We disinfect wards and theatres for hospitals under contract, and our crews lose hours each night wheeling lamp stands from room to room.
We need a self-driving disinfection robot that treats an empty room on its own, 200 a year.

1. It treats with nine 25 W UV-C tubes, peroxide mist and two plasma air cleaners, all together for 1 hour on a charge, drawing up to 630 W.
2. The tubes are those in our stores: T8, 26 mm, 437 mm between cap faces, G13 pins. Crews change tubes and air filters without opening the body.
3. UV-C light goes out on all sides, from 500 mm up to at least 1,300 mm above the floor.
4. On the move, every tube is behind a closed cover and the robot is no higher than 1,400 mm. It turns on the spot within a circle of 600 mm, also while treating.
5. It carries at least 3.5 litres of disinfectant.
6. It drives at 0.7 m/s or more, crosses sills of 8 mm, and climbs ramps of 1:12. It stays upright on them and holds there without power.
7. Dry mass is 50 kg, since two people load it into a van.
8. It can be pushed by hand, and its handle takes a person leaning on it with 300 N.
9. A person who enters stops light and mist, with no software in that path. An emergency stop sits 900 to 1,100 mm above the floor.
10. Our docks give 29 V and 4 A on two contacts, 48 mm apart and 116 mm above the floor, at the robot's rear. It is full after 10 hours.
11. It is wiped daily with peroxide cleaners.
12. This is a middle-priced product. The maker is a sheet-metal and plastics workshop that can pay for a few small injection moulds, but for none the size of a body.

---

**What the brief loads us with**

With liquid, I estimate 63 kg, or 618 N. On a 1:12 ramp this pulls back with 618 × 0.083 = 51 N. Treatment needs 9 × 25 W for tubes, 9 × 19 W for mist elements and 2 × 33 W for the cleaners, 462 W in all. The rest of the 630 W is left for ballast losses, drives, lift, computer, lights, pumps and sensors. A battery of 25.6 V and 30 Ah holds 768 Wh, and 768 / 630 = 1.2 h.

**Tall at work, low on the move**

| Choice | Option | Result |
|---|---|---|
| Height | Fixed column | The mist head stands 268 mm above the top tube end. Light to 1,300 makes 1,568 mm, over the 1,400 allowed |
| | **Neck that sinks into the barrel** | 1,710 mm raised, 1,250 lowered |
| Lamp covers | Hinged doors | A 142 mm door hinged at the bay's edge, 189 mm out, reaches 331 mm. The limit is 300 |
| | Sliding shutters | They need the wall beside each bay, where vents, filter drawers and front panel sit |
| | **Turning drums** | Door on one side, tubes on the other; while turning, an edge swings out to 245 mm, still inside the base's 250 |
| Liquid | All in the head | 1.7 kg more at 1.6 m raises the centre of gravity by about 35 mm |
| | **Low tank, small basin above** | Only 1.8 kg rides in the head |
| Drive wheels | Fixed to the chassis | They lift off at a ramp's foot |
| | **Sprung, among six castors** | They stay down |

Three drums with two tubes each stand at 60, 180 and 300 degrees. Three neck tubes look out between them, at 0, 120 and 240. The drum tubes span 447 to 883 mm above the floor, the raised neck tubes 1,005 to 1,442.

The barrel's size follows from this stack. The neck has a radius of 82.5, and 10 mm further out stands a liner bent to half an octagon that keeps UV light off the harness. The drum's pivot lies at 172, and its closed door at 203. That gives a barrel of 406 on a base of 500.

**Keeping two wheels on the floor**

Front and rear castors touch the floor 352 mm apart. At a ramp's foot the middle hangs 153 × 199 / 352 / 12 = 7.2 mm clear, so each drive wheel may drop or rise 8 mm. Each axle block slides on two steel posts under two springs of 61 N. With a wheel unit of 3.4 kg, each tyre presses with 155 N. At a friction of 0.6 the pair grips with 186 N.

The hub motors give 2 × 5 / 0.085 = 118 N against the ramp's 51 N. Spring-applied brakes of 2.5 N m would hold 2 × 2.5 / 0.085 = 59 N, too close for a robot that could roll away. The hubs are therefore specified with 4.5 N m, which holds 2 × 4.5 / 0.085 = 106 N; whether a hub of this size houses such brakes, and at what weight, is to be confirmed with its maker. At 540 degrees a second the speed is 0.80 m/s.

The springs take load off the castors, which costs stability. The castors keep about 308 N. Trailing inward they stand 108 mm from the centre line, which gives 33 N m. A cross slope of 1:12 asks for 618 × 0.083 × 0.507 = 26 N m with the neck up, from an estimated centre of gravity. In the worst castor positions I expect only about 27 N m before a castor lifts; the springs then still right the robot. So a tilt switch on the chassis plate lets the neck rise only within 2 degrees of level, and a 1:12 ramp has 4.8. With the neck down, 103 N ride 460 mm lower, the centre of gravity sinks by 103 × 460 / 618 = 77 mm, and the ramp asks for 618 × 0.083 × 0.430 = 22 N m. Softer wheel springs must still leave the castors more load, to be worked out against grip, on sills too, and for a lighter robot.

If the red button is pressed at speed, the brakes pitch the robot forward with up to 106 × 0.430 = 46 N m, and the castors hold 308 × 0.153 = 47 N m before the rear one lifts. Dry, at 559 N, the castors keep only 249 N and hold 38 N m, so the rear one can lift. The softer springs must cure that before the stop is tested.

The tilt switch can't lower a neck that a stop or a fault has left up. Pushed by hand like that, the robot has only the 27 N m against 26 across a ramp, and if the release button is let go at speed, the brakes ask for up to 106 × 0.507 = 54 N m, so the rear castor can lift. To prevent it, the springs must leave the castors 54 / 0.153 = 353 N, still to be worked out. Crews must lower the neck before pushing; if the lift has failed, they must push slowly and keep off ramps.

**Raising the neck**

Neck and head weigh about 85 N, plus 18 N of liquid. A worm gear motor of 0.35 N m turns a screw of 6 mm lead: 0.35 × 2π / 0.006 × 0.5 = 183 N. At 200 rpm the 460 mm take 23 s. The worm holds the load without power.

The carriage runs on two size 15 rails and only rests on the nut. If the head comes down on a hand, it presses with no more than its own weight, and a switch turns the lift back.

**Half a turn for each drum**

A drum turns about an upright axis, so gravity hardly loads it. A 3 N m gear motor turns it; what bearings and cable ask of it is to be measured. It closes at reduced voltage because a finger may be in the gap. The lamp cable is clipped at mid-turn, so it twists 90 degrees each way over 594 mm of free length: 90 / 0.594 = 152 degrees a metre, against the cable's 360.

**Mist above, air cleaning below**

Liquid is poured in under the cap, fills the basin and overflows into the tank. One pump lifts it back, and another empties the basin after the job. A fan under the neck blows up through the neck's core and the stand pipe, and carries the mist out of nine outlets.

The two air ducts are also rear columns of the frame. Room air enters at the vents, passes plasma cell and filter, and leaves through the base.

**Pieces for 200 a year without big injection moulds**

| Pieces | Material | Process and what it asks |
|---|---|---|
| Barrel, base, deck, dome, bowl | ASA, 3 mm | Thermoformed on cheap tools; drafted walls, routed openings |
| Filter drawers, mist outlets | ASA | Injection moulded; small, and 400 and 1,800 a year |
| Basin; tank | HDPE | Thermoformed; rotomoulded |
| Stand pipe, filler neck, cap | PVC | Turned |
| Chassis plate | Steel S235, 6 mm | Laser, tapped; weight low down |
| Upper plates, ducts, brackets | Aluminium 5052-H32 | Laser and brake |
| Rail posts, axle blocks | Aluminium 6061-T6 | Milled |
| Spring posts | Stainless 303 | Turned |
| Neck core | Aluminium 6063-T6 | Own extrusion: lamp recesses, air way and cable ways in one section |
| Light band | Acrylic | Strip, rolled hot |

Motors, castors, rails, pumps, fans, sensors, ballasts and battery are bought.

**Lines to a moving head**

Supply, bus and three hoses reach the neck in hanging loops. Clips on the ducts hold the two leads and the overflow hose; the other two hoses hang from the pumps. The moving length of each drum cable is held only at its ends, by a clip on the top plate and a gland at the drum's foot. At the circuit boards, the leads end in plugs.

**Stopping it**

Three presence radars in the head feed a relay on each of two boards, ahead of all ballasts and the mist. No program of the robot's lies in that path, only the radars' own firmware. Analogue Doppler detectors must be wired in series with them, since these need no firmware but see only movement. Driving trips them too, so only a trip with the neck up may hold the relays off until a reset from outside the empty room; whether mist, the lift or the robot's own turning trips them is to be tested. The model that follows still lacks these detectors, the softer springs and the lighter build, and can't be released without all of them. The red button drops the main contactor and closes the wheel brakes. A button on the deck frees the brakes while it is held, for pushing.

**Assembly and service**

The chassis takes castors, wheel units and electronics, then tray, upper plate and base shell. The bay floor arrives with lift, drum motors and air cleaners fitted at the bench. Drums, top plate, neck and shells follow, then the head, and the battery comes last.

Drum tubes come out with a quarter turn when the drums are open; neck tubes leave past slit flaps in the wiper. Filter drawers hold by magnets. The battery is unplugged behind the rear hatch and comes out downward.

**Check against the brief**

| Need | Verdict |
|---|---|
| 1. Treatment for 1 h, 630 W | Met by addition: 1.2 h, until the battery has aged to 630 / 768 = 82% of its capacity and must be replaced |
| 2. Tubes and filters | Met: holders for T8, 437 mm, G13; tubes and filter drawers come out from outside |
| 3. Light from 500 to 1,300 mm, all sides | Met up to 870 mm, where the drum tubes' glass ends, and from the deck's edge at 1,060 mm; **missed** between, where light arrives only at a slant. Intensity to be measured, and the buyer asked whether it is enough there; if not, the tubes need a new layout |
| 4. Covered, 1,400 high, circle of 600 | Covers, height and circle met: 1,250 high, circle of 532, set by the handle; turning while treating to be tested with the new detectors |
| 5. 3.5 litres | Met: the tank holds 4.2 |
| 6. Speed | Met: 0.80 m/s |
| 6. Ramp: climb and hold | Climbing met by calculation; holding to be tested: 106 N against 51 by calculation, if the hub's maker confirms brakes of 4.5 N m |
| 6. Ramp: upright; sills of 8 mm | To be tested; across a ramp, with the neck down, about 27 N m stand against 22, and the softer springs are still to be worked out |
| 7. 50 kg dry | **Missed**: about 57 kg, to be weighed. An aluminium chassis plate would save about 3.8 kg, if it is stiff enough and the robot stays upright without that weight low down; the rest must come from higher up, out of rails, neck and shells |
| 8. Pushing by hand | Met, with the release button held and some charge in the battery, which frees the brakes; **missed** with a flat one until the rear socket has charged it, so a hand release is to be asked of the hubs' maker |
| 8. Handle, 300 N | Bar at 300 × 284 / 4 / 1,042 = 20 MPa in bending; twist, fixings, the air ducts' thin feet and tipping with an empty tank to be tested |
| 9. Entry stop; button height | **Missed** through the radars' own firmware, though the wiring is free of software; response to be tested; button at 1,000 mm |
| 10. Dock, 10 h | Met with the robot switched off: 30 / 4 = 7.5 h. **Missed** if left on: computer, lidar and camera take up to 1.2 A, and 30 / 2.8 = 10.7 h, so it must switch itself off in the dock. Pads 48 mm apart and 116 mm up, but 17.5 mm behind the bumper's face; reach to be checked on a dock |
| 11. Peroxide wiping | To be tested |
| 12. Cost | Not costed, which must be done before release; no body-sized injection moulds |

These weak spots stay open:
- Each air cleaner moves only about 35 m³/h by estimate, since the hatch limits the filter. That is far less than a cabinet cleaner. The buyer must say whether it will do; more needs a larger hatch and filter.
- Dome and basin both give under the foam seal between them, so it is squeezed less than drawn. The first article must show that it keeps the mist in, or the foam must be thicker.
- The lift motor's lead has a tight last bend and must be rerouted to its permitted radius.
- The moving cables still have to be cycled before release.

design.py (build123d, millimetres) builds the pieces and their assembly, and ends with product, the parts list, where each made piece names the folder of its shop programs. Its other words: bodies: what moves as one, the first standing still; joins: how the copies of a body hold; joints: a tree, each at 0 in the pose drawn; stops: copies that meet at the end of a range; couples: gears, screws, belts and cables; rolls: how it runs on the floor; springs: their two ends; cables: drawn only; order: each copy with the way it comes from, and how far; show: about six seconds of the product at work; along: threaded on before the wire is fixed; carries: the load of its use; yearly: how many are made in a year; spec: the ratings, loads, sizes and flows of such a product; drives: what moves each axis; tools: tool points with their payload; unit: two parts of one bought reducer or screw. Part 1 of 5:

FILE: design.py
"""Hospital disinfection robot: nine UV-C tubes, peroxide mist and two plasma air cleaners on a round two-wheel base."""
import functools
import itertools
import math
from collections import defaultdict
from contextlib import contextmanager

from build123d import *

# Bearings round the robot are degrees from the front (-y) toward +x; "out" is a distance from the centre line along one.

# ---------------------------------------------------------------- sizes of the outside
WALL = 3  # all formed shells
DRAFT = 3
BASE_R = 250
SKIRT_Z, SKIRT_R, SKIRT_TOP_R = 12, 235, 231
TRAY_Z, TRAY_OPEN_R = 37, 212
BAND_Z, BAND_TOP, BAND_R, BAND_T, BAND_LAP = 97, 135, 246.5, 2, 6
BUMPER_Z, BUMPER_H, BUMPER_R, BUMPER_HALF = 72, 22, 259, 58
SLOT_Z, SLOT_TOP = 223, 251  # lidar slot
BARREL_R, FOOT_R, FLARE_Z, FLARE_BLEND = 203, 238, 312, 250
VISOR_OUT, VISOR_R, VISOR_TOP = 180, 58, 283
BAYS, BAY_HALF, BAY_Z, BAY_TOP, BAY_CORNER = (60, 180, 300), 75, 362, 968, 5.5
SEAM_Y, SEAM_GAP = -28.7, 0.3  # the side seams run in line with the bays' rear edges
DECK_Z, LIP_Z, JOGGLE_R, JOGGLE_TOP = 1060, 1026, 198.5, 1049
DISH_Z, DISH_R, DISH_TOP_R = 1029, 111, 128
KERB_Z, KERB_R, NECK_WAY_R = 1034, 98.5, 88  # the way leaves a neck tube 23 to slide out of its holders
BULGE_AXIS_Y, BULGE_R, BULGE_TIP_R, BULGE_TOP_R = 96, 308, 331, 272  # the front is a cone about an upright axis behind the centre
PANEL_Z, PANEL_SEAM_Z, NOSE_Z, NOSE_TIP_Z = 462, 790, 944, 954
PANEL_HALF, PANEL_ROOT_Y, PANEL_BACK_Y, PANEL_U_Z, CHEEK = 108, -172, -167, 558, 22
NOSE_HALF, NOSE_FULL_Z, NOSE_BACK_Y = 88, 1025, -140
STOP_Z, BUTTON_Z, BUTTON_HOLE = 1000, 878, 22.5  # for standard 22 mm panel buttons
STOP_DISH_R, STOP_DISH = 23, 4
CAMERA_Z, CAMERA_SLOT = 642, (18, 76)
PANEL_SCREW_Z, PANEL_SCREW_TURN = (535, 700), 14
CLEANERS = (120, 240)
HATCH_Z, HATCH_HALF, HATCH_H, HATCH_OUT, HATCH_DRAFT, HATCH_SCREW_X = 395, 62, 58, 183, 15, 55
VENT_Z, VENT_PITCH, VENT_COUNT, VENT_D = 514, 6.5, (13, 19), 4
HANDLE_Z, HANDLE_Y, HANDLE_R, HANDLE_BAR, HANDLE_SWEEP = 996, 38, 223, (10, 25), 184
HANDLE_FEET, HANDLE_SCREW_X = (107, 253), 8
HANDLE_STAYS, STAY_W = (146, 214), 22  # behind the bar
NECK_R, NECK_FLAT, NECK_Z, NECK_TOP, NECK_LAMPS = 82.5, 68, 987, 1460, (0, 120, 240)
RECESS_OUT, RECESS_FLOOR_HALF, RECESS_HALF = 34, 20, 33
BROW, BROW_Z, BROW_SCREW_X = (84, 20), 1474, 30
BOWL_Z, LIGHT_Z, LIGHT_TOP, HEAD_R, HEAD_LAP = 1492, 1598, 1632, 181, 7
DOME_R, DOME_CENTRE_Z, DOME_TOP = 310, 1383, 1686
OUTLETS, OUTLET_TILT, OUTLET_R, OUTLET_STEM = range(20, 360, 40), 24, 33, 20
CAP_R, CAP_TOP = 66, 1710
STROKE = 460

# ---------------------------------------------------------------- sizes of the inside
CHASSIS_Z, CHASSIS_T, CHASSIS_R = 70, 6, 243
UPPER_Z, UPPER_R, PLATE_T = 215, 224, 5
FLOOR_Z, FLOOR_R = 335, 197
TOP_Z, TOP_T, TOP_R, TOP_BEND = 1012, 4, 186, 5
CHASSIS_TOP, UPPER_TOP, FLOOR_TOP, TOP_TOP = CHASSIS_Z + CHASSIS_T, UPPER_Z + PLATE_T, FLOOR_Z + PLATE_T, TOP_Z + TOP_T
TRAY_SCREWS, TRAY_SCREW_R = (22, 90, 158, 202, 270, 338), 220
SHELL_SCREWS, SHELL_SCREW_R = (95, 150, 210, 265), 214
SHELL_TABS, SHELL_TAB_Z = (73, 92, 166, 194, 268, 287), 1040
DECK_SCREW_OUT, GUTTER_R, RELEASE_AT = 93, 107, (120, 152, 28)  # the button that frees the brakes: bearing, out, across
WHEEL_R, WHEEL_W, WHEEL_X, WHEEL_TRAVEL = 85, 48, 170, 8
AXLE_D, AXLE_FLATS, AXLE_END_X, CLAMP_T = 16, 13, 106, 6
BLOCK_X, BLOCK_W, BLOCK_L, BLOCK_EAR_Z, BLOCK_TOP, CLAMP_Y = 123, 30, 112, 88, 148, 16
POST_Y, POST_D = 42, 12
CASTOR_BEARINGS, CASTOR_OUT = (0, 48, 132, 180, 228, 312), 176  # a track of 262 and a wheelbase of 352; while some are over a lift's gap, the others carry
CASTOR_HOLES, CASTOR_TRAIL, CASTOR_SWEEP = 48, 23, 49
PILLAR_D, BASE_PILLAR_X, BASE_PILLAR_Y = 14, 100, 172
FLOOR_PILLARS = [(side * x, y) for side in (1, -1) for x, y in ((75, -115), (180, -12), (74, 168))]
BATTERY, STRAP_T, STRAP_SCREWS = (156, 210, 130), 1.5, [(x, y) for x in (-28, 28) for y in (-119, 119)]
BATTERY_PAD, BATTERY_SOCKET_X, DOOR, DOOR_SCREWS = (60, 150, 6), 58, (196, 170, 3), [(x, y) for x in (-89, 89) for y in (-72, 72)]
FOAM_LEFT = 0.67  # of its thickness, wherever foam is squeezed
BOX_Y, BOX_SCREWS = 165, [(x, y) for x in (-72, 72) for y in (-20, 20)]  # wheel driver in front, computer behind
CONTACTOR_AT, SPEAKER_AT, TILT_AT, EAR_Y = (122, 126), (-217, 46), (-122, 126), 24
SONARS, WATCHERS, SENSOR_OUT, SENSOR_Z = (12, 78, 162, 198, 282, 348), (42, 138, 222, 318), 217, 116
DOCK_OUT, DOCK_X = 216, 24
DROP_SENSORS, DROP_DIP = (30, 150, 210, 330), 18
BUMPER_LEADS, BUMPER_LEAD_Z, FLOOR_LEAD, FLOOR_LEAD_R = (306, 204), 79, 298, 218
SERVICE_Z, SERVICE_WINDOW, SERVICE_H, SERVICE_HALF, SERVICE_SCREW = 174, (176, 56), 66, 25.5, 23  # rear hatch; the last two in degrees
DRAIN_BEARING, DRAIN_Z, SPILL_BEARING, SPILL_OUT, GUTTER_HOSE_OUT, SPILL_AT = 232, 234, 210, 114, 129, (-56, 121)
LIDAR_Y, LIDAR_Z, LIDAR_SCREWS = -198, 190, [(x, y) for x in (-43, 43) for y in (-12, 12)]
SLOT_WALL, SLOT_WALL_SCREWS = ((30, -165), (170, -110), (219, -47)), ((-17, -152), (17, -152))
BOARD_OUT, BOARD_SIZE, BOARD_HOLES, BOARD_T, BOARD_LIFT = 150, (120, 86), [(x, y) for x in (-55, 55) for y in (-38, 38)], 1.6, 10
TANK_R, TANK_NECK_R, TANK_TOP, TANK_WALL, TANK_FLAT = 100, 75, 405, 3.5, 98
TANK_PORT_R, TANK_PORTS = 42, {"return": 76, "feed": 148, "spill": 200, "overflow": 256, "probe": 316}
PIVOT_OUT, PIVOT_D, HOUSING_H, HOUSING_PCD, HUB_PCD, HUB_FLANGE = 172, 12, 10, 28, 30, 5.6
DRUM_Z, DRUM_TOP, END_T, DOOR_HALF = BAY_Z + 2, BAY_TOP - 2, 5, 71
TUBE_D, TUBE_L, PIN_PITCH, HOLDER_H, HOLDER_EAR = 26, 437, 12.7, 18, 17  # T8 tube with G13 caps
DRUM_TUBE_X, DRUM_TUBE_Y, NECK_TUBE_OUT = 29, -13, 52
SHELF_T, SHELF_SCREWS = 3, ((-42, -15), (42, -15))
MIRROR_Y, MIRROR_SCREWS = 5.5, ((-33, 15), (33, 15))
BALLAST, BALLAST_SCREW_X, NECK_BALLAST_OUT, DUCT_BALLAST_X = (35, 16, 150), 11, 54, 30
TERMINAL_H, TERMINAL_Y, GLAND_THREAD, GLAND_ENTRY = 40, 16.5, 12, 10  # the terminal's entry is M12 x 1.5
LAMP_CABLE_D, LAMP_CABLE_SLANT, LAMP_RISER_X, BALLAST_OUTLET_Z = 4.5, 25, 3, 985
FIXED_BEND, TWISTED_BEND = 4 * LAMP_CABLE_D, 16 * LAMP_CABLE_D  # the lamp cable's bend radii
P_CLIP_OUT, P_CLIP_SCREW_X, CLIP_POST_L = 32, 11, 30
P_CLIP_D, P_CLIP_T, P_CLIP_LINER, P_CLIP_LEGS = 4, 0.8, 1.5, 1.8
P_CLIP_AXIS = P_CLIP_T + P_CLIP_LINER + P_CLIP_D / 2
P_CLIP_TOP = TOP_TOP + CLIP_POST_L + P_CLIP_LEGS
LAMP_CABLE_Z = P_CLIP_TOP - P_CLIP_AXIS
LINER_R, LINER_SCREW_R, FLAG_R, PIVOT_L = 79, 67, 45, 60
DUCT_T, DUCT_HALF, DUCT_BACK, DUCT_FRONT, DUCT_FOOT = 1.5, 46, 122, 180, (57, 152)
AIR_FAN_OUT, VENT_ROOM_Z, LID_Z, PUMP_Z, PUMP_OUT, SNIFFER_Z, LOOP_Z, CLIP_Z, LOOP_BOTTOM = 148, 440, 590, (748, 806), 152, 550, 835, 760, 705
RAIL_X, POST_BACK_Y, RAIL_POST, RAIL_Z, RAIL_L, RAIL_H, RAIL_SEAT = 30, -135, (20, 30), 435, 540, 28, 1  # size 15 rail
RAIL_Y = POST_BACK_Y - RAIL_SEAT
RAIL_SCREW_Z = range(RAIL_Z + 30, RAIL_Z + RAIL_L, 60)
SLIDER_Z, SLIDER_HOLES = 935, 26
LEAD_Y, LEAD, LEAD_BLOCK_Z, LEAD_BLOCK_H = -150, 6, (382, 909), 20
CARRIAGE_T, CARRIAGE_HALF, CARRIAGE_Z, EAR_OUT = 4, 60, 898, 80
SHOE_T, PARTING_Y, PARTING_LEAD_Z = 3, -123, 944
NUT_SCREWS = [(x, y) for x in (-8, 8) for y in (-8, 8)]
LIMIT_Z, LIMIT_Y, POST_SCREW_Y, BLOCK_SCREW_Y = (458, 952), -155, 8, 9
LIFT_MOTOR_SCREWS, MOTOR_PLATE_SCREWS, MOTOR_PLATE_T = [(x, y) for x in (-35, 13) for y in (-15, 15)], [(x, y) for x in (-56, 26) for y in (-22, 22)], 4
HARNESS_AT, FRONT_WAY = (78, 158), (62, -155)
FRONT_SCREW_Z = (570, 680)
FOOT_T, CORE_WALL, CORE_RIB, CORE_PORT_OUT, VOID_OUT, VOID_HOLE = 8, 2.2, 4, 73, 52, 28
NECK_LINES = {"feed": (8, 5.5, 47.5), "return": (8, -5.5, 47.5), "supply": (7, 4.5, 58), "bus": (4, -4, 57), "fan": (2.5, -10.5, 55.5), "parting": (2.5, 11.5, 54), "overflow": (12, -26, 62)}  # diameter, x, y
HEAD_BOARD_LIFT, HEAD_BOARD_POSTS, HEAD_BOARD_Y, HEAD_BOARD_SIZE = 30, ((-31, -54), (31, -54)), -59, (116, 54)
BASIN_Z, BASIN_R, RIM_ANGLE, LEVEL, ELEMENT_R, CARRIER_R, CARRIER_T = 1577, 156, 30, 40, 82, 104, 4
BASIN_PORT_R, BASIN_PORTS = 48, {"feed": 126, "return": 165, "overflow": 205, "probe": 270}
BASIN_KEY_AT, BASIN_KEY_L, RADAR_OUT = (55, 0), 80, 96

BOTTOM = (Align.CENTER, Align.CENTER, Align.MIN)
BELOW = (Align.CENTER, Align.CENTER, Align.MAX)
PITCH = {3: 0.5, 4: 0.7, 5: 0.8, 6: 1, 8: 1.25}
CLEAR = {3: 3.4, 4: 4.5, 5: 5.5, 6: 6.6}
CLINCH = {3: (4.2, 6.3, 1.5), 4: (5.4, 7.9, 2), 5: (6.4, 8.7, 2)}  # self-clinching nuts: hole, body, height
FLIP = Rot(180, 0, 0)


# ---------------------------------------------------------------- places, outlines and standard features
def tan(angle):
    return math.tan(math.radians(angle))


def at(bearing, out, z=0, across=0):
    """A place on a bearing; its -y points outward."""
    return Rot(0, 0, bearing) * Pos(across, -out, z)


def facing(bearing, out, z, across=0):
    """The same place with its z pointing outward and its y up."""
    return at(bearing, out, z, across) * Rot(90, 0, 0)


def spot(bearing, out, across=0):
    return tuple(at(bearing, out, 0, across).position)[:2]


def aimed(port, target):
    """A place, with its -y turned toward the next corner of its hose or cable."""
    way = target.position - port.position
    return Pos(port.position) * Rot(0, 0, round(math.degrees(math.atan2(way.X, -way.Y))))


def four(x, y):
    return [(a * x, b * y) for a in (1, -1) for b in (1, -1)]


def ring_of(count, r, first=0):
    return [spot(first + 360 / count * k, r) for k in range(count)]


def outline(*corners):
    """A face through corners (x, y), or (x, y, radius) where one is rounded."""
    points, edges, ends = [Vector(c[0], c[1]) for c in corners], [], []
    for k, corner in enumerate(corners):
        p, radius = points[k], corner[2] if len(corner) > 2 else 0
        a, b = (points[k - 1] - p).normalized(), (points[(k + 1) % len(points)] - p).normalized()
        half = math.radians(a.get_angle(b)) / 2
        reach = radius / math.tan(half)
        ends.append((p + a * reach, p + (a + b).normalized() * radius * (1 / math.sin(half) - 1) if radius else None, p + b * reach))
    for k, (start, middle, end) in enumerate(ends):
        if (start - ends[k - 1][2]).length > 1e-6:
            edges.append(Edge.make_line(ends[k - 1][2], start))
        if middle is not None:
            edges.append(Edge.make_three_point_arc(start, middle, end))
    face = Face(Wire(edges))
    return face if face.normal_at().Z > 0 else -face


def beside(corners, distance):
    """An open run of corners moved to its left, with its radii kept concentric."""
    points = [Vector(c[0], c[1]) for c in corners]
    ways = [(b - a).normalized() for a, b in zip(points, points[1:])]
    moved = []
    for corner, p, a, b in zip(corners, points, ways[:1] + ways, ways + ways[-1:]):
        left = Vector(-a.Y - b.Y, a.X + b.X) / (1 + a.dot(b))
        radius = corner[2] - math.copysign(1, a.cross(b).Z) * distance if len(corner) > 2 else 0
        moved.append(((p + left * distance).X, (p + left * distance).Y, max(radius, 0)))
    return moved


def bent(thickness, *corners, radius=None):
    """The section of a bent sheet whose middle runs through the corners; the inside radius is one thickness."""
    middle = [corners[0], *[(*c, (radius or thickness) + thickness / 2) for c in corners[1:-1]], corners[-1]]
    return outline(*beside(middle, thickness / 2), *beside(middle, -thickness / 2)[::-1])


def turned(*corners):
    """A body of revolution about z through corners (r, z) or (r, z, radius)."""
    with BuildPart() as body:
        revolve(Plane.XZ * outline(*corners), Axis.Z)
    return body.part


def spun_wall(corners, thickness=WALL):
    """A shell of revolution whose wall lies to the left of the corners."""
    return turned(*corners, *beside(corners, thickness)[::-1])


def tapped(d, depth):
    """A blind thread below z = 0, with its core hole three pitches deeper."""
    core, floor = (d - PITCH[d]) / 2, -depth - 3 * PITCH[d]
    return turned((0, 0), (d / 2, 0), (d / 2, -depth), (core, -depth), (core, floor), (0, floor - core / tan(59)))


def sunk(d, depth):
    """A clearance hole below z = 0, countersunk for an ISO 10642 head."""
    head, hole = 1.12 * d, CLEAR[d] / 2
    return turned((0, 2.5), (head + 2.5, 2.5), (hole, hole - head), (hole, -depth), (0, -depth))


def cut(tool, places):
    """Takes a feature out of the part that is being built, at each place."""
    add([(p if isinstance(p, Location) else Pos(*p)) * tool for p in places], mode=Mode.SUBTRACT)


def holes(d, places):
    """Through holes in the sketch that is being drawn."""
    with Locations(*places):
        Circle(d / 2, mode=Mode.SUBTRACT)


def pin(d, length):
    """A round cutter below z = 0."""
    return Solid.make_cylinder(d / 2, length, Plane.XY.offset(-length))


# ---------------------------------------------------------------- base shells
CASTORS = [spot(a, CASTOR_OUT) for a in CASTOR_BEARINGS]
SKIRT = ((TRAY_OPEN_R - 5, TRAY_Z), (SKIRT_TOP_R, TRAY_Z, 6), (SKIRT_R + 1, SKIRT_Z - 6))
TRAY = ((TRAY_OPEN_R - 5, TRAY_Z), (BASE_R - (BAND_Z - TRAY_Z) * tan(DRAFT), TRAY_Z, 14), (BASE_R + 6 * tan(DRAFT), BAND_Z + 6))
BASE_SHELL = ((BASE_R + 6 * tan(DRAFT), BAND_TOP - 6), (BASE_R - (SLOT_Z - BAND_TOP) * tan(DRAFT), SLOT_Z, 16), (0, SLOT_Z))


def between(low, high):
    """Keeps what lies between two heights."""
    with Locations((0, 0, low)):
        Box(800, 800, high - low, align=BOTTOM, mode=Mode.INTERSECT)


def tray_opening():
    """The way through tray and skirt, notched where the castors swivel"""
    with BuildSketch() as opening:
        Circle(TRAY_OPEN_R)
        with Locations(*CASTORS):
            Circle(CASTOR_SWEEP)
        fillet([v for v in opening.vertices() if abs(v.Y) > 1 and abs(math.hypot(v.X, v.Y) - TRAY_OPEN_R) < 0.01], 5)
    return opening.sketch


def make_floor_skirt():
    with BuildPart() as skirt:
        add(spun_wall(SKIRT[::-1]))
        between(SKIRT_Z, TRAY_Z)
        extrude(tray_opening(), BAND_Z, mode=Mode.SUBTRACT)
        cut(pin(CLEAR[4], 10), [at(a, TRAY_SCREW_R, TRAY_Z) for a in TRAY_SCREWS])
        cut(pin(6, 10), [at(FLOOR_LEAD, FLOOR_LEAD_R, TRAY_Z)])
    return skirt.part


def make_base_tray():
    with BuildPart() as tray:
        add(spun_wall(TRAY))
        between(TRAY_Z, BAND_Z)
        extrude(tray_opening(), BAND_Z, mode=Mode.SUBTRACT)
        cut(pin(CLEAR[4], 10), [at(a, TRAY_SCREW_R, TRAY_Z + 5) for a in TRAY_SCREWS])
        cut(pin(6, 10), [at(FLOOR_LEAD, FLOOR_LEAD_R, TRAY_Z + 5)])
        cut(pin(5, 10), [facing(a, BASE_R + 2, BUMPER_LEAD_Z) for a in BUMPER_LEADS])
    return tray.part


BAND_UNITS = (*SONARS, *WATCHERS, *DROP_SENSORS, DRAIN_BEARING)
BAND_HOLES = [*[(a, 17) for a in BAND_UNITS], *[(180 + side * math.degrees(DOCK_X / BAND_R), 24) for side in (-1, 1)], (180, 14)]  # bearing, diameter
BAND_SEAM = 270


def make_sensor_band():
    with BuildPart() as band:
        section = outline((BAND_R - BAND_T, BAND_Z - BAND_LAP), (BAND_R, BAND_Z - BAND_LAP), (BAND_R, BAND_TOP + BAND_LAP), (BAND_R - BAND_T, BAND_TOP + BAND_LAP))
        revolve(Rot(0, 0, BAND_SEAM - 89.9) * (Plane.XZ * section), Axis.Z, 359.8)
        for bearing, d in BAND_HOLES:
            cut(pin(d, 10), [facing(bearing, BASE_R, SENSOR_Z)])
    return band.part


def base_opening():
    """The way through the base shell's top for tank, pillars and boards"""
    with BuildSketch() as opening:
        Circle(205)
        with Locations((0, -45)):
            Rectangle(500, 300, align=(Align.CENTER, Align.MAX), mode=Mode.SUBTRACT)
        Rectangle(210, 256)
        fillet([v for v in opening.vertices() if v.Y < 0], 10)
    return opening.sketch


GUARD_MOTORS, MOTOR_WAY = [spot(a, PIVOT_OUT) for a in BAYS], 42  # a motor drops through its way, and the base shell lifts past it
SERVICE_R, INSERT_D = round(BASE_R - (SERVICE_Z - BAND_TOP) * tan(DRAFT) + 0.1, 1), 5
SERVICE_PLACE = at(180, SERVICE_R, SERVICE_Z) * Rot(-DRAFT, 0, 0) * Pos(0, SERVICE_R)
SERVICE_SCREWS = [facing(side * SERVICE_SCREW, SERVICE_R, 0) for side in (-1, 1)]


def service_window():
    """The way to battery plug and computer"""
    with BuildSketch() as window:
        with Locations((0, SERVICE_Z)):
            RectangleRounded(*SERVICE_WINDOW, 8)
    return window.sketch


def make_base_shell():
    with BuildPart() as shell:
        add(spun_wall(BASE_SHELL))
        between(BAND_TOP, SLOT_Z)
        extrude(Pos(0, 0, UPPER_Z) * base_opening(), 20, mode=Mode.SUBTRACT)
        cut(pin(52, 10), [(0, LIDAR_Y, SLOT_Z)])
        cut(pin(MOTOR_WAY, 10), [(*p, SLOT_Z) for p in GUARD_MOTORS[::2]])
        cut(pin(CLEAR[4], 10), [(*p, SLOT_Z) for p in (*[spot(a, SHELL_SCREW_R) for a in SHELL_SCREWS], *SLOT_WALL_SCREWS)])
        extrude(facing(180, 0, 0) * service_window(), 300, mode=Mode.SUBTRACT)
        cut(pin(INSERT_D, 8), [SERVICE_PLACE * p * Pos(0, 0, 2) for p in SERVICE_SCREWS])
    return shell.part


def make_service_hatch():
    """Built upright on bearing 0; it leans with the base shell"""
    with BuildPart() as hatch:
        with BuildSketch(Plane.XZ.rotated((0, 0, -90 - SERVICE_HALF))):
            with Locations((SERVICE_R + WALL / 2, 0)):
                Rectangle(WALL, SERVICE_H)
        revolve(axis=Axis.Z, revolution_arc=2 * SERVICE_HALF)
        cut(pin(CLEAR[3], 6), [p * Pos(0, 0, WALL + 1) for p in SERVICE_SCREWS])
    return hatch.part


def make_bumper():
    """A safety edge as sold, bent round the tray."""
    root = lambda z: BASE_R - (BAND_Z - z) * tan(DRAFT)
    low, high = BUMPER_Z - BUMPER_H / 2, BUMPER_Z + BUMPER_H / 2
    with BuildPart() as bumper:
        section = outline((root(low), low), (BUMPER_R, low, 5), (BUMPER_R, high, 5), (root(high), high))
        revolve(Rot(0, 0, -90 - BUMPER_HALF) * (Plane.XZ * section), Axis.Z, 2 * BUMPER_HALF)
        for side in (-1, 1):  # rounded ends
            with BuildSketch(Plane(facing(side * BUMPER_HALF, BASE_R - 10, BUMPER_Z))) as end:
                Rectangle(14, BUMPER_H + 4)
                with Locations((-side * 21, 0)):
                    RectangleRounded(40, BUMPER_H + 0.4, 7, mode=Mode.SUBTRACT)
            extrude(amount=30, mode=Mode.SUBTRACT)
    return bumper.part


# ---------------------------------------------------------------- barrel shells, front and deck
FLARE = (FOOT_R - BARREL_R) / (FLARE_Z - SLOT_Z)
BARREL = ((FOOT_R + 15 * FLARE, SLOT_Z - 15), (BARREL_R, FLARE_Z, FLARE_BLEND), (BARREL_R, LIP_Z - 6, 9), (JOGGLE_R, LIP_Z - 1.5, 2), (JOGGLE_R, JOGGLE_TOP + 15))
VISOR = ((VISOR_R + 2, SLOT_TOP - 20), (VISOR_R - 2, VISOR_TOP, 26), (0, VISOR_TOP + 18))


def filled(corners, wall=0):
    """The solid inside a profile, a wall in from it."""
    side = [(max(r, 0), *rest) for r, *rest in beside(corners, wall)]
    side = [(0, side[-1][1]) if k == len(side) - 1 and corners[-1][0] == 0 else c for k, c in enumerate(side)]
    return turned(*[(0, side[0][1])] * (side[0][0] > 0), *side, *[(0, side[-1][1])] * (side[-1][0] > 0))


def hatch_pocket(grow=0):
    """The recess for a filter drawer's front, on bearing 0."""
    spread = 2 * grow * tan(45 - HATCH_DRAFT / 2)
    with BuildPart() as pocket:
        with BuildSketch(Plane(facing(0, HATCH_OUT - grow, HATCH_Z))):
            RectangleRounded(2 * HATCH_HALF + spread, HATCH_H + spread, 5 + spread / 2)
        extrude(amount=30, taper=-HATCH_DRAFT)
    return pocket.part


@functools.cache
def barrel_body(wall, front):
    """The barrel as one solid, a wall in from its skin: with the lidar's visor, or with the two drawer recesses."""
    with BuildPart() as body:
        add(filled(BARREL, wall))
        if front:
            add(Pos(0, -VISOR_OUT, 0) * filled(VISOR, wall))
        else:
            cut(hatch_pocket(wall), [Rot(0, 0, a) for a in CLEANERS])
            on_rim = lambda p: abs(p.Z - HATCH_Z) < HATCH_H * 0.7 and math.hypot(p.X, p.Y) > BARREL_R - wall - 0.01
            fillet([e for e in body.edges() if on_rim(e.position_at(0.5))], 6 - wall)
    return body.part


def bay_window(left=-BAY_HALF, right=BAY_HALF):
    """A bay's opening, seen from outside."""
    return outline(*[(x, z, BAY_CORNER) for x, z in ((left, BAY_Z), (right, BAY_Z), (right, BAY_TOP), (left, BAY_TOP))])


def side_window(side):
    """A side bay's opening seen along 45 degrees, from its front edge on past the seam."""
    edge = BARREL_R * math.sin(math.radians(BAYS[0] - 45) - math.asin(BAY_HALF / BARREL_R))
    return bay_window(side * edge, side * 150)


def panel_outline(grow=0):
    """Where the front panels meet the barrel, seen from the front."""
    half, low = PANEL_HALF + grow, PANEL_Z - grow
    with BuildSketch() as face:
        with BuildLine():
            Polyline((-half, PANEL_U_Z), (-half, DECK_Z + 20), (half, DECK_Z + 20), (half, PANEL_U_Z))
            for side in (-1, 1):
                knee = (side * half * math.sqrt(0.5), PANEL_U_Z - (PANEL_U_Z - low) * math.sqrt(0.5))
                TangentArc((side * half, PANEL_U_Z), knee, tangent=(0, -1))
                TangentArc((0, low), knee, tangent=(side, 0))
        make_face()
    return face.sketch


def nose_outline(grow=0):
    """The nose, seen from the front."""
    wide = PANEL_HALF + 8
    full = NOSE_Z + (NOSE_FULL_Z - NOSE_Z) * (wide - NOSE_HALF) / (PANEL_HALF - NOSE_HALF)
    run = beside(((-wide, full), (-NOSE_HALF, NOSE_Z, 20), (NOSE_HALF, NOSE_Z, 20), (wide, full)), -grow)
    return outline(*run, (wide, DECK_Z + 30), (-wide, DECK_Z + 30))


def through(face, bearing, mode=Mode.SUBTRACT):
    """Runs an outline (across, z) outward along a bearing, through the part that is being built."""
    extrude(facing(bearing, 0, 0) * face, 300, mode=mode)


def shell_screws(*bearings):
    cut(sunk(4, 6), [facing(a, JOGGLE_R, SHELL_TAB_Z) for a in bearings])


def make_front_shell():
    with BuildPart() as shell:
        add(barrel_body(0, True))
        add(barrel_body(WALL, True), mode=Mode.SUBTRACT)
        between(SLOT_TOP, JOGGLE_TOP)
        split(bisect_by=Plane.XZ.offset(-SEAM_Y))
        for side in (1, -1):
            through(side_window(side), side * 45)
        through(panel_outline(0.1), 0)
        shell_screws(SHELL_TABS[0], SHELL_TABS[-1])
    return shell.part


def vent_holes():
    return [(p.position.X, VENT_Z + p.position.Y) for p in GridLocations(VENT_PITCH, VENT_PITCH, *VENT_COUNT).local_locations]


DRAWER, REAR_MIDDLE = (85, 37), 130
HANDLE_SCREWS = [*[(a, side * HANDLE_SCREW_X) for a in HANDLE_FEET for side in (-1, 1)], *[(a, 0) for a in HANDLE_STAYS]]  # bearing, across


def drawer_opening():
    return outline(*[(x * (DRAWER[0] / 2 + 1.2), HATCH_Z + y * (DRAWER[1] / 2 + 1.2), 3.5) for x, y in ((-1, -1), (1, -1), (1, 1), (-1, 1))])


def make_right_rear_shell():
    """Built with its middle on bearing 0, the way it comes off its tool."""
    with BuildPart() as shell:
        add(barrel_body(0, False))
        add(barrel_body(WALL, False), mode=Mode.SUBTRACT)
        between(SLOT_Z, JOGGLE_TOP)
        for bearing, across in ((90, SEAM_Y + SEAM_GAP + 250), (BAYS[1], -SEAM_GAP / 2 - 250)):
            with Locations(at(bearing, 0, 0, across)):
                Box(500, 700, 1200, align=BOTTOM, mode=Mode.INTERSECT)
        through(bay_window(), BAYS[1])
        with BuildSketch(Plane(facing(CLEANERS[0], 150, 0))):
            with Locations(*vent_holes()):
                Circle(VENT_D / 2)
            add(drawer_opening())
            with Locations((-HATCH_SCREW_X, HATCH_Z), (HATCH_SCREW_X, HATCH_Z)):
                Circle(CLEAR[3] / 2)
        extrude(amount=60, mode=Mode.SUBTRACT)
        cut(pin(CLEAR[5], 20), [facing(a, BARREL_R + 5, HANDLE_Z, x) for a, x in HANDLE_SCREWS if a < BAYS[1]])
        shell_screws(*SHELL_TABS[1:3])
    with BuildPart() as centred:
        add(Rot(0, 0, -REAR_MIDDLE) * shell.part)
    return centred.part


def make_left_rear_shell():
    with BuildPart() as shell:
        add(make_right_rear_shell())
        mirror(about=Plane.YZ, mode=Mode.REPLACE)
    return shell.part


BULGE_LEAN = math.degrees(math.atan((BULGE_TIP_R - BULGE_R) / (NOSE_TIP_Z - PANEL_Z)))
NOSE_LEAN = math.degrees(math.atan((BULGE_TIP_R - BULGE_TOP_R) / (DECK_Z - NOSE_TIP_Z)))


def on_panel(z, turn=0, lift=0):
    """A place on the grey front, with z along its normal."""
    return Pos(0, BULGE_AXIS_Y, 0) * facing(turn, BULGE_R + (z - PANEL_Z) * tan(BULGE_LEAN), z) * Rot(BULGE_LEAN, 0, 0) * Pos(0, 0, lift)


ON_NOSE = Pos(0, BULGE_AXIS_Y, 0) * facing(0, BULGE_TIP_R - (STOP_Z - NOSE_TIP_Z) * tan(NOSE_LEAN), STOP_Z) * Rot(-NOSE_LEAN, 0, 0) * Pos(0, 0, -STOP_DISH)
PANEL_SCREWS = [(z, side * PANEL_SCREW_TURN) for z in PANEL_SCREW_Z for side in (-1, 1)]


@functools.cache
def bulge_body(wall=0, nose=False):
    """The raised front as one solid, a wall in from its skin: a leaning face between drafted cheeks, with or without the nose's slope."""
    low, back = (BULGE_R - 60 * tan(BULGE_LEAN), PANEL_Z - 60), NOSE_BACK_Y + 10
    face = (low, (BULGE_TIP_R, NOSE_TIP_Z, 12), (BULGE_TOP_R, DECK_Z, 35), (0, DECK_Z)) if nose else (low, (BULGE_TIP_R + 100 * tan(BULGE_LEAN), NOSE_TIP_Z + 100))
    half = PANEL_HALF + (back - PANEL_ROOT_Y) * tan(CHEEK) - wall / math.cos(math.radians(CHEEK))
    with BuildPart() as body:
        with BuildSketch(Plane(facing(0, -back, 0))):
            with BuildLine():
                Polyline((-half, PANEL_U_Z), (-half, 1200), (half, 1200), (half, PANEL_U_Z))
                ThreePointArc((-half, PANEL_U_Z), (0, PANEL_U_Z - half), (half, PANEL_U_Z))
            make_face()
        extrude(amount=120, taper=CHEEK)
        add(Pos(0, BULGE_AXIS_Y, 0) * filled(face, wall), mode=Mode.INTERSECT)
        cheeks = [f for f in body.faces() if abs(f.normal_at().Y + math.sin(math.radians(CHEEK))) < 1e-3]
        rim = [e for f in cheeks for e in f.edges() if sum(e in g.edges() for g in cheeks) == 1 and e.center().Y < back - 1 and (nose or e.center().Z < NOSE_TIP_Z + 90)]
        fillet(rim, 9 - wall)
        if nose:  # the stop button's dish
            r = STOP_DISH_R + wall * tan(22.5)
            cut(turned((0, -wall), (r, -wall, 2 + wall), (r + 12, 12 - wall), (0, 12 - wall)), [ON_NOSE])
    return body.part


def panel_skin():
    with BuildPart() as skin:
        add(bulge_body())
        add(bulge_body(WALL), mode=Mode.SUBTRACT)
        through(panel_outline(), 0, Mode.INTERSECT)
        split(bisect_by=Plane.XZ.offset(-PANEL_BACK_Y))
    return skin.part


def camera_slot(grow=0):
    with BuildSketch() as slot:
        with Locations((0, CAMERA_Z)):
            SlotOverall(CAMERA_SLOT[1] + 2 * grow, CAMERA_SLOT[0] + 2 * grow, rotation=90)
    return slot.sketch


def make_lower_panel():
    with BuildPart() as panel:
        add(panel_skin())
        between(PANEL_Z - 10, PANEL_SEAM_Z - 0.5)
        through(camera_slot(2), 0)
        cut(pin(CLEAR[3], 8), [on_panel(z, turn, 2) for z, turn in PANEL_SCREWS])
    return panel.part


BLUNT, BLUNT_Z = 2.5, (NOSE_Z + 14, NOSE_FULL_Z - 10)


def blunted(z):
    """Where the notch for the nose runs out of a cheek, taken back from the knife edge: (x, y, z)."""
    x = NOSE_HALF + 0.4 + (PANEL_HALF - NOSE_HALF) * (z - NOSE_Z) / (NOSE_FULL_Z - NOSE_Z)
    return x, PANEL_ROOT_Y - (PANEL_HALF - x) / tan(CHEEK) + BLUNT, z


def make_upper_panel():
    with BuildPart() as panel:
        add(panel_skin())
        between(PANEL_SEAM_Z + 0.5, NOSE_FULL_Z - 13)
        through(nose_outline(0.4), 0)
        extrude(Plane.YZ * outline(*[blunted(z)[1:] for z in BLUNT_Z], *[(-260, z) for z in BLUNT_Z[::-1]]), 2 * PANEL_HALF, both=True, mode=Mode.SUBTRACT)
        cut(pin(BUTTON_HOLE, 8), [on_panel(BUTTON_Z, 0, 2)])
    return panel.part


def make_camera_bezel():
    with BuildPart() as bezel:
        extrude(facing(0, 200, 0) * camera_slot(5), 40)
        add(bulge_body(-0.1), mode=Mode.SUBTRACT)  # a film of glue
        extrude(facing(0, 215, 0) * camera_slot(1.8), 20)
        add(bulge_body(-1.6), mode=Mode.INTERSECT)
        through(camera_slot(), 0)
    return bezel.part


def make_nose():
    with BuildPart() as nose:
        add(bulge_body(0, True))
        add(bulge_body(WALL, True), mode=Mode.SUBTRACT)
        through(nose_outline(), 0, Mode.INTERSECT)
        extrude(outline(*NOSE_BACK), DECK_Z + 10, mode=Mode.INTERSECT)
        cut(pin(BUTTON_HOLE, 10), [ON_NOSE * Pos(0, 0, 2)])
    return nose.part


def make_nose_strap():  # bonded under the joint of deck and nose
    with BuildPart() as strap:
        with BuildSketch():
            RectangleRounded(110, 14, 4)
        extrude(amount=WALL)
    return strap.part


def neck_outline(grow=0):
    """The neck's section: round, with a flat at each lamp."""
    with BuildSketch() as section:
        Circle(NECK_R + grow)
        with Locations(*[at(a, NECK_FLAT + grow + 20) for a in NECK_LAMPS]):
            Rectangle(150, 40, mode=Mode.SUBTRACT)
        fillet(section.vertices(), 8 + grow)
    return section.sketch


DECK = ((BARREL_R + 6 * tan(DRAFT), LIP_Z - 6), (BARREL_R - (DECK_Z - LIP_Z) * tan(DRAFT), DECK_Z, 8), (DISH_TOP_R, DECK_Z, 8),
        (DISH_R, DISH_Z, 2), (KERB_R + KERB_Z - DISH_Z, DISH_Z, 2), (KERB_R, KERB_Z, 4), (0, KERB_Z))  # the dish ends in a drained gutter round a kerb
GUTTER_DRAIN, SPIGOT_HOLE, RELEASE = at(SPILL_BEARING, GUTTER_R, DISH_Z), 5, at(*RELEASE_AT[:2], DECK_Z, RELEASE_AT[2])
NOSE_NOTCH = ((-PANEL_HALF, -260), (PANEL_HALF, -260), (PANEL_HALF, NOSE_BACK_Y, 4), (-PANEL_HALF, NOSE_BACK_Y, 4))
NOSE_BACK = beside(NOSE_NOTCH[1:] + NOSE_NOTCH[:1], 0.3)


def make_deck():
    with BuildPart() as deck:
        add(spun_wall(DECK))
        between(DISH_Z - WALL, DECK_Z)
        cut(pin(2 * NECK_WAY_R, 6), [(0, 0, KERB_Z)])
        extrude(Pos(0, 0, TOP_Z) * outline(*NOSE_NOTCH), 60, mode=Mode.SUBTRACT)
        cut(pin(CLEAR[4], 6), [at(a, DECK_SCREW_OUT, KERB_Z) for a in NECK_LAMPS])
        cut(pin(SPIGOT_HOLE, 6), [GUTTER_DRAIN * Pos(0, 0, 2)])
        cut(pin(BUTTON_HOLE, 6), [RELEASE])
    return deck.part


def make_handle():
    with BuildPart() as handle:
        with BuildSketch(Plane(Pos(0, HANDLE_Y, HANDLE_Z) * Rot(0, 0, 90 - HANDLE_SWEEP / 2) * Rot(90, 0, 0))):
            with Locations((HANDLE_R, 0)):
                RectangleRounded(*HANDLE_BAR, 3)
        revolve(axis=Axis((0, HANDLE_Y, 0), (0, 0, 1)), revolution_arc=HANDLE_SWEEP)
        for place in handle_screws():
            cut(sunk(5, 20), [place])
    return handle.part


def handle_screws():
    """Each screw's head, flush in the bar."""
    places = []
    for bearing, across in HANDLE_SCREWS:
        centre = (Rot(0, 0, -bearing) * Pos(0, HANDLE_Y)).position
        out = math.sqrt((HANDLE_R + HANDLE_BAR[0] / 2) ** 2 - (across - centre.X) ** 2) - centre.Y
        places.append(facing(bearing, round(out - 1, 1), HANDLE_Z, across))
    return places


HANDLE_FOOT, HANDLE_STAY = (HANDLE_FEET[0], 64, -12, HANDLE_BAR[1] + 4), (HANDLE_STAYS[0], STAY_W, 0, HANDLE_BAR[1])  # bearing, width, middle, height


def wedge_outline(bearing, width, middle):
    """A stretch of the gap between barrel and bar, turned onto bearing 0."""
    with BuildSketch() as wedge:
        with Locations((0, HANDLE_Y)):
            Circle(HANDLE_R - HANDLE_BAR[0] / 2)
        Circle(BARREL_R, mode=Mode.SUBTRACT)
        with Locations(at(bearing, 230, 0, middle)):
            Rectangle(width, 80, mode=Mode.INTERSECT)
        fillet(wedge.vertices(), 2)
    return Rot(0, 0, -bearing) * wedge.sketch


def handle_block(bearing, width, middle, height):
    """Built on bearing 0, about the handle's height."""
    with BuildPart() as wedge:
        extrude(wedge_outline(bearing, width, middle), height / 2, both=True)
        cut(pin(CLEAR[5] + 0.3, 70), [facing(0, 260, 0, x) for a, x in HANDLE_SCREWS if a == bearing])
    return wedge.part


def make_handle_foot():
    return handle_block(*HANDLE_FOOT)


def make_handle_stay():
    return handle_block(*HANDLE_STAY)


FILTER, FILTER_OUT, LEDGE, MAGNET_OUT = (78, 50, 32), 153, 3, HATCH_OUT + 1.65
FILTER_Z, FILTER_BACK, FILTER_FRONT = HATCH_Z - DRAWER[1] / 2 + LEDGE - 0.15, FILTER_OUT - FILTER[1] / 2, FILTER_OUT + FILTER[1] / 2


def make_filter_drawer():
    """On bearing 0: a curved front that fills the shell's recess, two rails and two stops for the filter, and two bosses for magnets."""
    half, low, high = DRAWER[0] / 2 + 0.2, -DRAWER[1] / 2, DRAWER[1] / 2
    rail = ((half, low, 2), (half, high, 1), (half - LEDGE, high, 1), (half - LEDGE, low + LEDGE), (half - 6, low + LEDGE, 1), (half - 6, low, 1))
    with BuildPart() as drawer:
        add(hatch_pocket(-1))
        Cylinder(BARREL_R - WALL, HATCH_Z + 50, align=BOTTOM, mode=Mode.SUBTRACT)
        for side in (-1, 1):
            extrude(facing(0, BARREL_R - 3, HATCH_Z) * FLIP * outline(*[(side * x, -y, *r) for x, y, *r in rail]), BARREL_R - 3 - FILTER_BACK, taper=0.5)
            extrude(facing(0, BARREL_R, HATCH_Z, side * 25) * FLIP * outline(*[(x, y, 0.6) for x, y in ((-1, -8), (1, -8), (1, 8), (-1, 8))]), BARREL_R - FILTER_FRONT - 0.5, taper=0.6)
            with Locations(facing(0, MAGNET_OUT, HATCH_Z, side * HATCH_SCREW_X)):
                Cone(4.8, 5.1, 14, align=BOTTOM)
                Cone(3.15, 3.1, 3, align=BOTTOM, mode=Mode.SUBTRACT)
                Cone(2.7, 2.5, 8, align=BOTTOM, mode=Mode.SUBTRACT)
        Cylinder(BARREL_R, HATCH_Z + 50, align=BOTTOM, mode=Mode.INTERSECT)
        with BuildSketch(Plane(facing(0, HATCH_OUT, HATCH_Z + HATCH_H / 2 + 8))):  # finger gap
            RectangleRounded(100, 14, 4)
        extrude(amount=30, taper=2, mode=Mode.SUBTRACT)
    return drawer.part


MAGNET_HOLE = 6.2


def make_drawer_back():  # ties the rails' ends, draws the filter out, and carries the magnet for the drawer's switch
    with BuildPart() as back:
        with BuildSketch():
            RectangleRounded(DRAWER[0] - 1, FILTER[2] - 5, 2)
            Circle(MAGNET_HOLE / 2, mode=Mode.SUBTRACT)
        extrude(amount=WALL)
    return back.part


# ---------------------------------------------------------------- head
BOWL = ((0, BOWL_Z), (80, BOWL_Z, 6), (86, 1507, 20), (150, 1553, 80), (HEAD_R - 1.5, 1586, 22), (HEAD_R - 0.5 + 6 * tan(DRAFT), LIGHT_Z + HEAD_LAP + 6))
LIGHT_T = 3


def make_head_bowl():
    with BuildPart() as bowl:
        add(spun_wall(BOWL))
        between(BOWL_Z, LIGHT_Z + HEAD_LAP)
        with BuildSketch(Plane.XY.offset(BOWL_Z - 1)):
            for d, places in BOWL_HOLES:
                with Locations(*places):
                    Circle(d / 2)
        extrude(amount=6, mode=Mode.SUBTRACT)
    return bowl.part


OVERFLOW_WAY = (NECK_LINES["overflow"][0] + 2, [NECK_LINES["overflow"][1:]])
BOWL_HOLES = ((37, [(0, 0)]), (VOID_HOLE, [spot(a, VOID_OUT) for a in BAYS]), OVERFLOW_WAY, (8, [spot(a, NECK_TUBE_OUT) for a in NECK_LAMPS]), (CLEAR[3], HEAD_BOARD_POSTS),
              (CLEAR[5], [BASIN_KEY_AT]))


def make_light_band():
    """Bonded round the dome's rim with sealant that fills the joint; below, it hangs over the bowl as a drip edge."""
    with BuildPart() as band:
        r = HEAD_R + 0.1
        revolve(Rot(0, 0, 90.1) * (Plane.XZ * outline((r, LIGHT_Z), (r + LIGHT_T, LIGHT_Z), (r + LIGHT_T, LIGHT_TOP), (r, LIGHT_TOP))), Axis.Z, 359.8)
    return band.part

@functools.cache
def dome_body(wall=0):
    """The dome as one solid, a wall in from its skin."""
    rim = LIGHT_TOP - HEAD_LAP
    with BuildPart() as body:
        with BuildSketch(Plane.XZ) as section:
            with Locations((0, DOME_CENTRE_Z)):
                Circle(DOME_R - wall)
            add(outline((0, rim - 8), (HEAD_R - 0.1 - wall + 8 * tan(DRAFT), rim - 8), (HEAD_R - 0.1 - wall - 60 * tan(DRAFT), rim + 60), (120, DOME_TOP - wall), (0, DOME_TOP - wall)), mode=Mode.INTERSECT)
            fillet([v for v in section.vertices() if v.X > 170 and v.Y > rim], 8 - wall)
            fillet([v for v in section.vertices() if 10 < v.X < 100], 40 - wall)
        revolve(axis=Axis.Z)
    return body.part


OUTLET_PLACES = [Pos(0, 0, DOME_CENTRE_Z) * Rot(0, 0, a) * Rot(OUTLET_TILT, 0, 0) * Pos(0, 0, DOME_R) for a in OUTLETS]
FILLER_R = 40


def make_dome():
    with BuildPart() as dome:
        add(dome_body())
        add(dome_body(WALL), mode=Mode.SUBTRACT)
        between(LIGHT_TOP - HEAD_LAP, DOME_TOP)
        cut(pin(2 * FILLER_R + 1, 10), [(0, 0, DOME_TOP)])
        cut(pin(OUTLET_STEM, 8), [p * Pos(0, 0, 2) for p in OUTLET_PLACES])
    return dome.part


OUTLET_UNDERSIDE = ((4, 6), (4.2, 1.8), (7.6, 1.8), (7.8, -6), (OUTLET_STEM / 2 - 0.25, -6), (OUTLET_STEM / 2 - 0.1, 1.8), (17, 1.8, 1), (22, 6.5, 1), (OUTLET_R - 3.4, 6.5, 1),
                    *[(r, 0.05 - r * r / (2 * DOME_R)) for r in (OUTLET_R - 3, OUTLET_R)])


def make_outlet():
    """A round pad on the dome with the nozzle in a shallow dish."""
    return turned(*OUTLET_UNDERSIDE, (OUTLET_R - 0.7, 9, 3), (21, 9, 3), (16, 4.2, 3), (8, 4.2), (7, 6))


CAP_THREAD, CAP_Z = 90, DOME_TOP + 1
CAP = ((0, CAP_TOP), (CAP_R, CAP_TOP, 4), (CAP_R, CAP_Z + 0.5), (CAP_R - 0.5, CAP_Z), (53, CAP_Z), (53, CAP_Z + 5), (CAP_THREAD / 2, CAP_Z + 5), (CAP_THREAD / 2, CAP_TOP - 8),
       (CAP_THREAD / 2 + 0.5, CAP_TOP - 8), (CAP_THREAD / 2 + 0.5, CAP_TOP - 4), (0, CAP_TOP - 4))


def make_cap():
    with BuildPart() as cap:
        revolve(Plane.XZ * outline(*CAP), Axis.Z)
    return cap.part


# ---------------------------------------------------------------- neck
def recess():
    """A lamp's recess in the neck's section, on bearing 0."""
    spread = (RECESS_HALF - RECESS_FLOOR_HALF) / (NECK_FLAT - RECESS_OUT)
    return ((-RECESS_HALF - 20 * spread, -NECK_FLAT - 20), (-RECESS_FLOOR_HALF, -RECESS_OUT, 1), (RECESS_FLOOR_HALF, -RECESS_OUT, 1), (RECESS_HALF + 20 * spread, -NECK_FLAT - 20))


FLANK, FLANK_SCREW_OUT, NECK_MIRROR_SCREW_Z = math.degrees(math.atan((RECESS_HALF - RECESS_FLOOR_HALF) / (NECK_FLAT - RECESS_OUT))), 56, (1110, 1345)


def on_flank(side, out):
    return side * (RECESS_FLOOR_HALF + (out - RECESS_OUT) * tan(FLANK)), -out


def flank_screws(bearing):
    """The mirror's four screws, in the recess's flanks."""
    return [Rot(0, 0, bearing) * Pos(*on_flank(side, FLANK_SCREW_OUT)) * facing(side * (FLANK - 90), 0, z) for side in (-1, 1) for z in NECK_MIRROR_SCREW_Z]


def core_section():
    """The extrusion: three lamp recesses round an air duct, and between them three ways for ballasts, hoses and leads."""
    with BuildSketch() as room:
        add(neck_outline(-CORE_WALL))
        add([Rot(0, 0, a) * outline(*beside(recess(), CORE_WALL)) for a in NECK_LAMPS], mode=Mode.SUBTRACT)
        with Locations(*[at(a, 37) for a in BAYS]):
            Rectangle(44, CORE_WALL, mode=Mode.SUBTRACT)
        with Locations(*[at(a, CORE_PORT_OUT + 4) for a in BAYS]):
            SlotOverall(18, 10, rotation=90, mode=Mode.SUBTRACT)
        with Locations(*[Rot(0, 0, a) * Pos(*on_flank(side, FLANK_SCREW_OUT)) * Rot(0, 0, side * FLANK) for a in NECK_LAMPS for side in (-1, 1)]):
            Rectangle(2 * CORE_RIB, 8, mode=Mode.SUBTRACT)
        offset(amount=-1)  # rounds every corner for the die
        offset(amount=1)
    with BuildSketch() as section:
        add(neck_outline())
        add([Rot(0, 0, a) * outline(*recess()) for a in NECK_LAMPS], mode=Mode.SUBTRACT)
        offset(amount=-1)
        offset(amount=1)
        add(room.sketch, mode=Mode.SUBTRACT)
        holes(5 - PITCH[5], ring_of(3, CORE_PORT_OUT, BAYS[0]))
    return section.sketch


def make_neck_core():
    with BuildPart() as core:
        extrude(Pos(0, 0, NECK_Z) * core_section(), NECK_TOP - NECK_Z)
        cut(pin(5, 14), [(*spot(a, CORE_PORT_OUT), z) for a in BAYS for z in (NECK_Z + 14, NECK_TOP)])  # M5
        cut(pin(3, CORE_RIB + 2), [p * Pos(0, 0, 1) for a in NECK_LAMPS for p in flank_screws(a)])  # M3
    return core.part


def make_guard_door():
    """Built about its pivot, as it stands with the guard open: the skin faces the centre line."""
    half = math.degrees(math.asin(DOOR_HALF / BARREL_R))
    with BuildPart() as door:
        section = outline((BARREL_R - WALL, DRUM_Z), (BARREL_R, DRUM_Z), (BARREL_R, DRUM_TOP), (BARREL_R - WALL, DRUM_TOP))
        revolve(Pos(0, -PIVOT_OUT, 0) * Rot(0, 0, 90 - half) * (Plane.XZ * section), Axis((0, -PIVOT_OUT, 0), (0, 0, 1)), 2 * half)
    return door.part


TROUGH_T = 0.6


def make_neck_mirror():
    lining = beside([on_flank(side, out) for side, out in ((-1, NECK_FLAT - 3), (-1, RECESS_OUT), (1, RECESS_OUT), (1, NECK_FLAT - 3))], -TROUGH_T / 2)
    with BuildPart() as trough:
        extrude(Pos(0, 0, NECK_Z + 1) * bent(TROUGH_T, *[c[:2] for c in lining], radius=1), NECK_TOP - NECK_Z - 2)
        cut(pin(CLEAR[3], 4), [p * Pos(0, 0, 2) for p in flank_screws(0)])
    return trough.part


NECK_HOLDER_SCREWS = [spot(a, NECK_TUBE_OUT, side * HOLDER_EAR) for a in NECK_LAMPS for side in (-1, 1)]
NECK_BALLASTS, MIST_FAN_SCREWS = (BAYS[0], BAYS[2]), four(25, 25)  # a 60 mm fan's pattern
FOOT_Z, CARRIAGE_SCREWS = NECK_Z - FOOT_T, [spot(a, EAR_OUT) for a in NECK_LAMPS]


def make_neck_foot():
    with BuildPart() as foot:
        with BuildSketch(Plane.XY.offset(FOOT_Z)):
            add(neck_outline())
            with Locations(*[at(a, EAR_OUT - 8) for a in NECK_LAMPS]):  # ears, screwed down through the top plate's way
                RectangleRounded(22, 28, 6)
            holes(54, [(0, 0)])
            holes(VOID_HOLE, [spot(BAYS[1], VOID_OUT)])
            holes(*OVERFLOW_WAY)
            holes(8, [*[spot(a, NECK_TUBE_OUT) for a in NECK_LAMPS], *[spot(a, NECK_BALLAST_OUT) for a in NECK_BALLASTS]])
            holes(3, NECK_HOLDER_SCREWS)  # M3
            holes(4, MIST_FAN_SCREWS)  # M4
            holes(CLEAR[5], CARRIAGE_SCREWS)
        extrude(amount=FOOT_T)
        cut(sunk(5, FOOT_T), [at(a, CORE_PORT_OUT, FOOT_Z) * FLIP for a in BAYS])
        cut(sunk(3, FOOT_T), [at(a, NECK_BALLAST_OUT, FOOT_Z, side * BALLAST_SCREW_X) * FLIP for a in NECK_BALLASTS for side in (-1, 1)])
    return foot.part


GROMMET_T = 3


def make_neck_grommet():  # grips the leads; the hoses slide in it, so that the basin is connected 150 above its seat
    with BuildPart() as grommet:
        with BuildSketch():
            with Locations((-8, 54)):
                RectangleRounded(58, 40, 6)
            holes(13, [spot(BAYS[1], CORE_PORT_OUT)])
            for line, (d, *centre) in NECK_LINES.items():
                holes(d + 0.4 * (line in BASIN_PORTS), [tuple(centre)])
        extrude(amount=GROMMET_T)
    return grommet.part


PIPE_THREAD, CAP_SINK, CAP_TAP, BROW_TAP = 36, 14, 9, 6
BROW_SCREWS = [facing(a, NECK_FLAT, BROW_Z, side * BROW_SCREW_X) for a in NECK_LAMPS for side in (-1, 1)]


def make_neck_cap():
    with BuildPart() as cap:
        with BuildSketch(Plane.XY.offset(NECK_TOP)):
            add(neck_outline())
            holes(PIPE_THREAD, [(0, 0)])  # M36 x 2
            holes(VOID_HOLE, [spot(a, VOID_OUT) for a in BAYS])
            holes(*OVERFLOW_WAY)
            holes(8, [spot(a, NECK_TUBE_OUT) for a in NECK_LAMPS])
            holes(CLEAR[5], [spot(a, CORE_PORT_OUT) for a in BAYS])
        extrude(amount=BOWL_Z - NECK_TOP)
        cut(pin(10, CAP_SINK), [at(a, CORE_PORT_OUT, BOWL_Z) for a in BAYS])
        cut(tapped(3, CAP_TAP), [*[(*p, BOWL_Z) for p in HEAD_BOARD_POSTS], *[Pos(*p, NECK_TOP) * FLIP for p in NECK_HOLDER_SCREWS]])
        cut(tapped(5, CAP_TAP), [(*BASIN_KEY_AT, BOWL_Z)])
        cut(tapped(3, BROW_TAP), BROW_SCREWS)
    return cap.part


def make_brow():
    """The small cover over each neck window."""
    with BuildPart() as brow:
        with BuildSketch():
            RectangleRounded(*BROW, 6)
            holes(CLEAR[3], [(-BROW_SCREW_X, 0), (BROW_SCREW_X, 0)])
        extrude(amount=WALL)
    return brow.part


# ---------------------------------------------------------------- mist chamber in the head
def under_dome(gap, along):
    """A corner (r, z) beside the dome's inner face, where the basin seals on it."""
    p = (Rot(0, 0, -RIM_ANGLE) * Pos(along, DOME_R - WALL - gap)).position
    return p.X, DOME_CENTRE_Z + p.Y


TAPE_W, TAPE_T, GASKET_T = 10, 8, 3
RIM_GAP = TAPE_T * FOAM_LEFT + WALL
BASIN = ((0, BASIN_Z), (112, BASIN_Z, 15), (*under_dome(RIM_GAP, -12), 4), under_dome(RIM_GAP, 22))
NUT_THREAD, PORT_D, BOSS_D, ELEMENT_THREAD = 40, 12, 16, 25
PIPE_Z, PIPE_TOP, PIPE_BORE, PIPE_BORE_TOP, PIPE_PORT_Z, PIPE_PORT_D = 1474, 1666, 25, 1650, 1642, 14
PIPE_SEAT, CARRIER_Z = BOWL_Z + WALL, BASIN_Z - CARRIER_T
FILLER_Z, FUNNEL_Z, FILLER_BORE, DRAIN_D, FILLER_DRAINS = PIPE_TOP - 6, PIPE_TOP + 12, 36, 5, ring_of(3, 27)  # the drains pass less than overflow and spill hose take
STEM_R, STEM_SEAT_R, FILLER_SCREWS, FILLER_TAP = 18, 18.05, ring_of(3, 11.5, 60), 9  # three screws take the cap's torque
FILLER_FLANGE, FILLER_TOP = DOME_TOP + round(GASKET_T * FOAM_LEFT), CAP[-1][1] - round(GASKET_T * FOAM_LEFT)
PIPE = ((17, PIPE_Z), (18, PIPE_Z + 1), (18, PIPE_SEAT - 4), (16.5, PIPE_SEAT - 4), (16.5, PIPE_SEAT), (28, PIPE_SEAT), (28, CARRIER_Z), (24.5, CARRIER_Z), (24.5, BASIN_Z - 1.45),
        (21.5, BASIN_Z - 1.45), (21.5, BASIN_Z), (19, BASIN_Z), (19, BASIN_Z + 3), (20, BASIN_Z + 3), (20, BASIN_Z + 16), (STEM_R, BASIN_Z + 18),
        (STEM_R, PIPE_TOP - 1), (STEM_R - 1, PIPE_TOP))
FILLER = ((FILLER_R - 0.5, FILLER_Z), (FILLER_R, FILLER_Z + 0.5), (FILLER_R, FILLER_FLANGE), (52, FILLER_FLANGE), (52, FILLER_FLANGE + 3), (43.5, FILLER_FLANGE + 3), (43.5, FILLER_FLANGE + 7),
          (CAP_THREAD / 2, FILLER_FLANGE + 7), (CAP_THREAD / 2, FILLER_TOP - 1.2), (CAP_THREAD / 2 - 1.2, FILLER_TOP))


def ports(bearings, r, z):
    return {name: at(a, r, z) for name, a in bearings.items()}


IN_BASIN, IN_TANK, ELEMENTS = ports(BASIN_PORTS, BASIN_PORT_R, BASIN_Z), ports(TANK_PORTS, TANK_PORT_R, TANK_TOP), ring_of(9, ELEMENT_R)
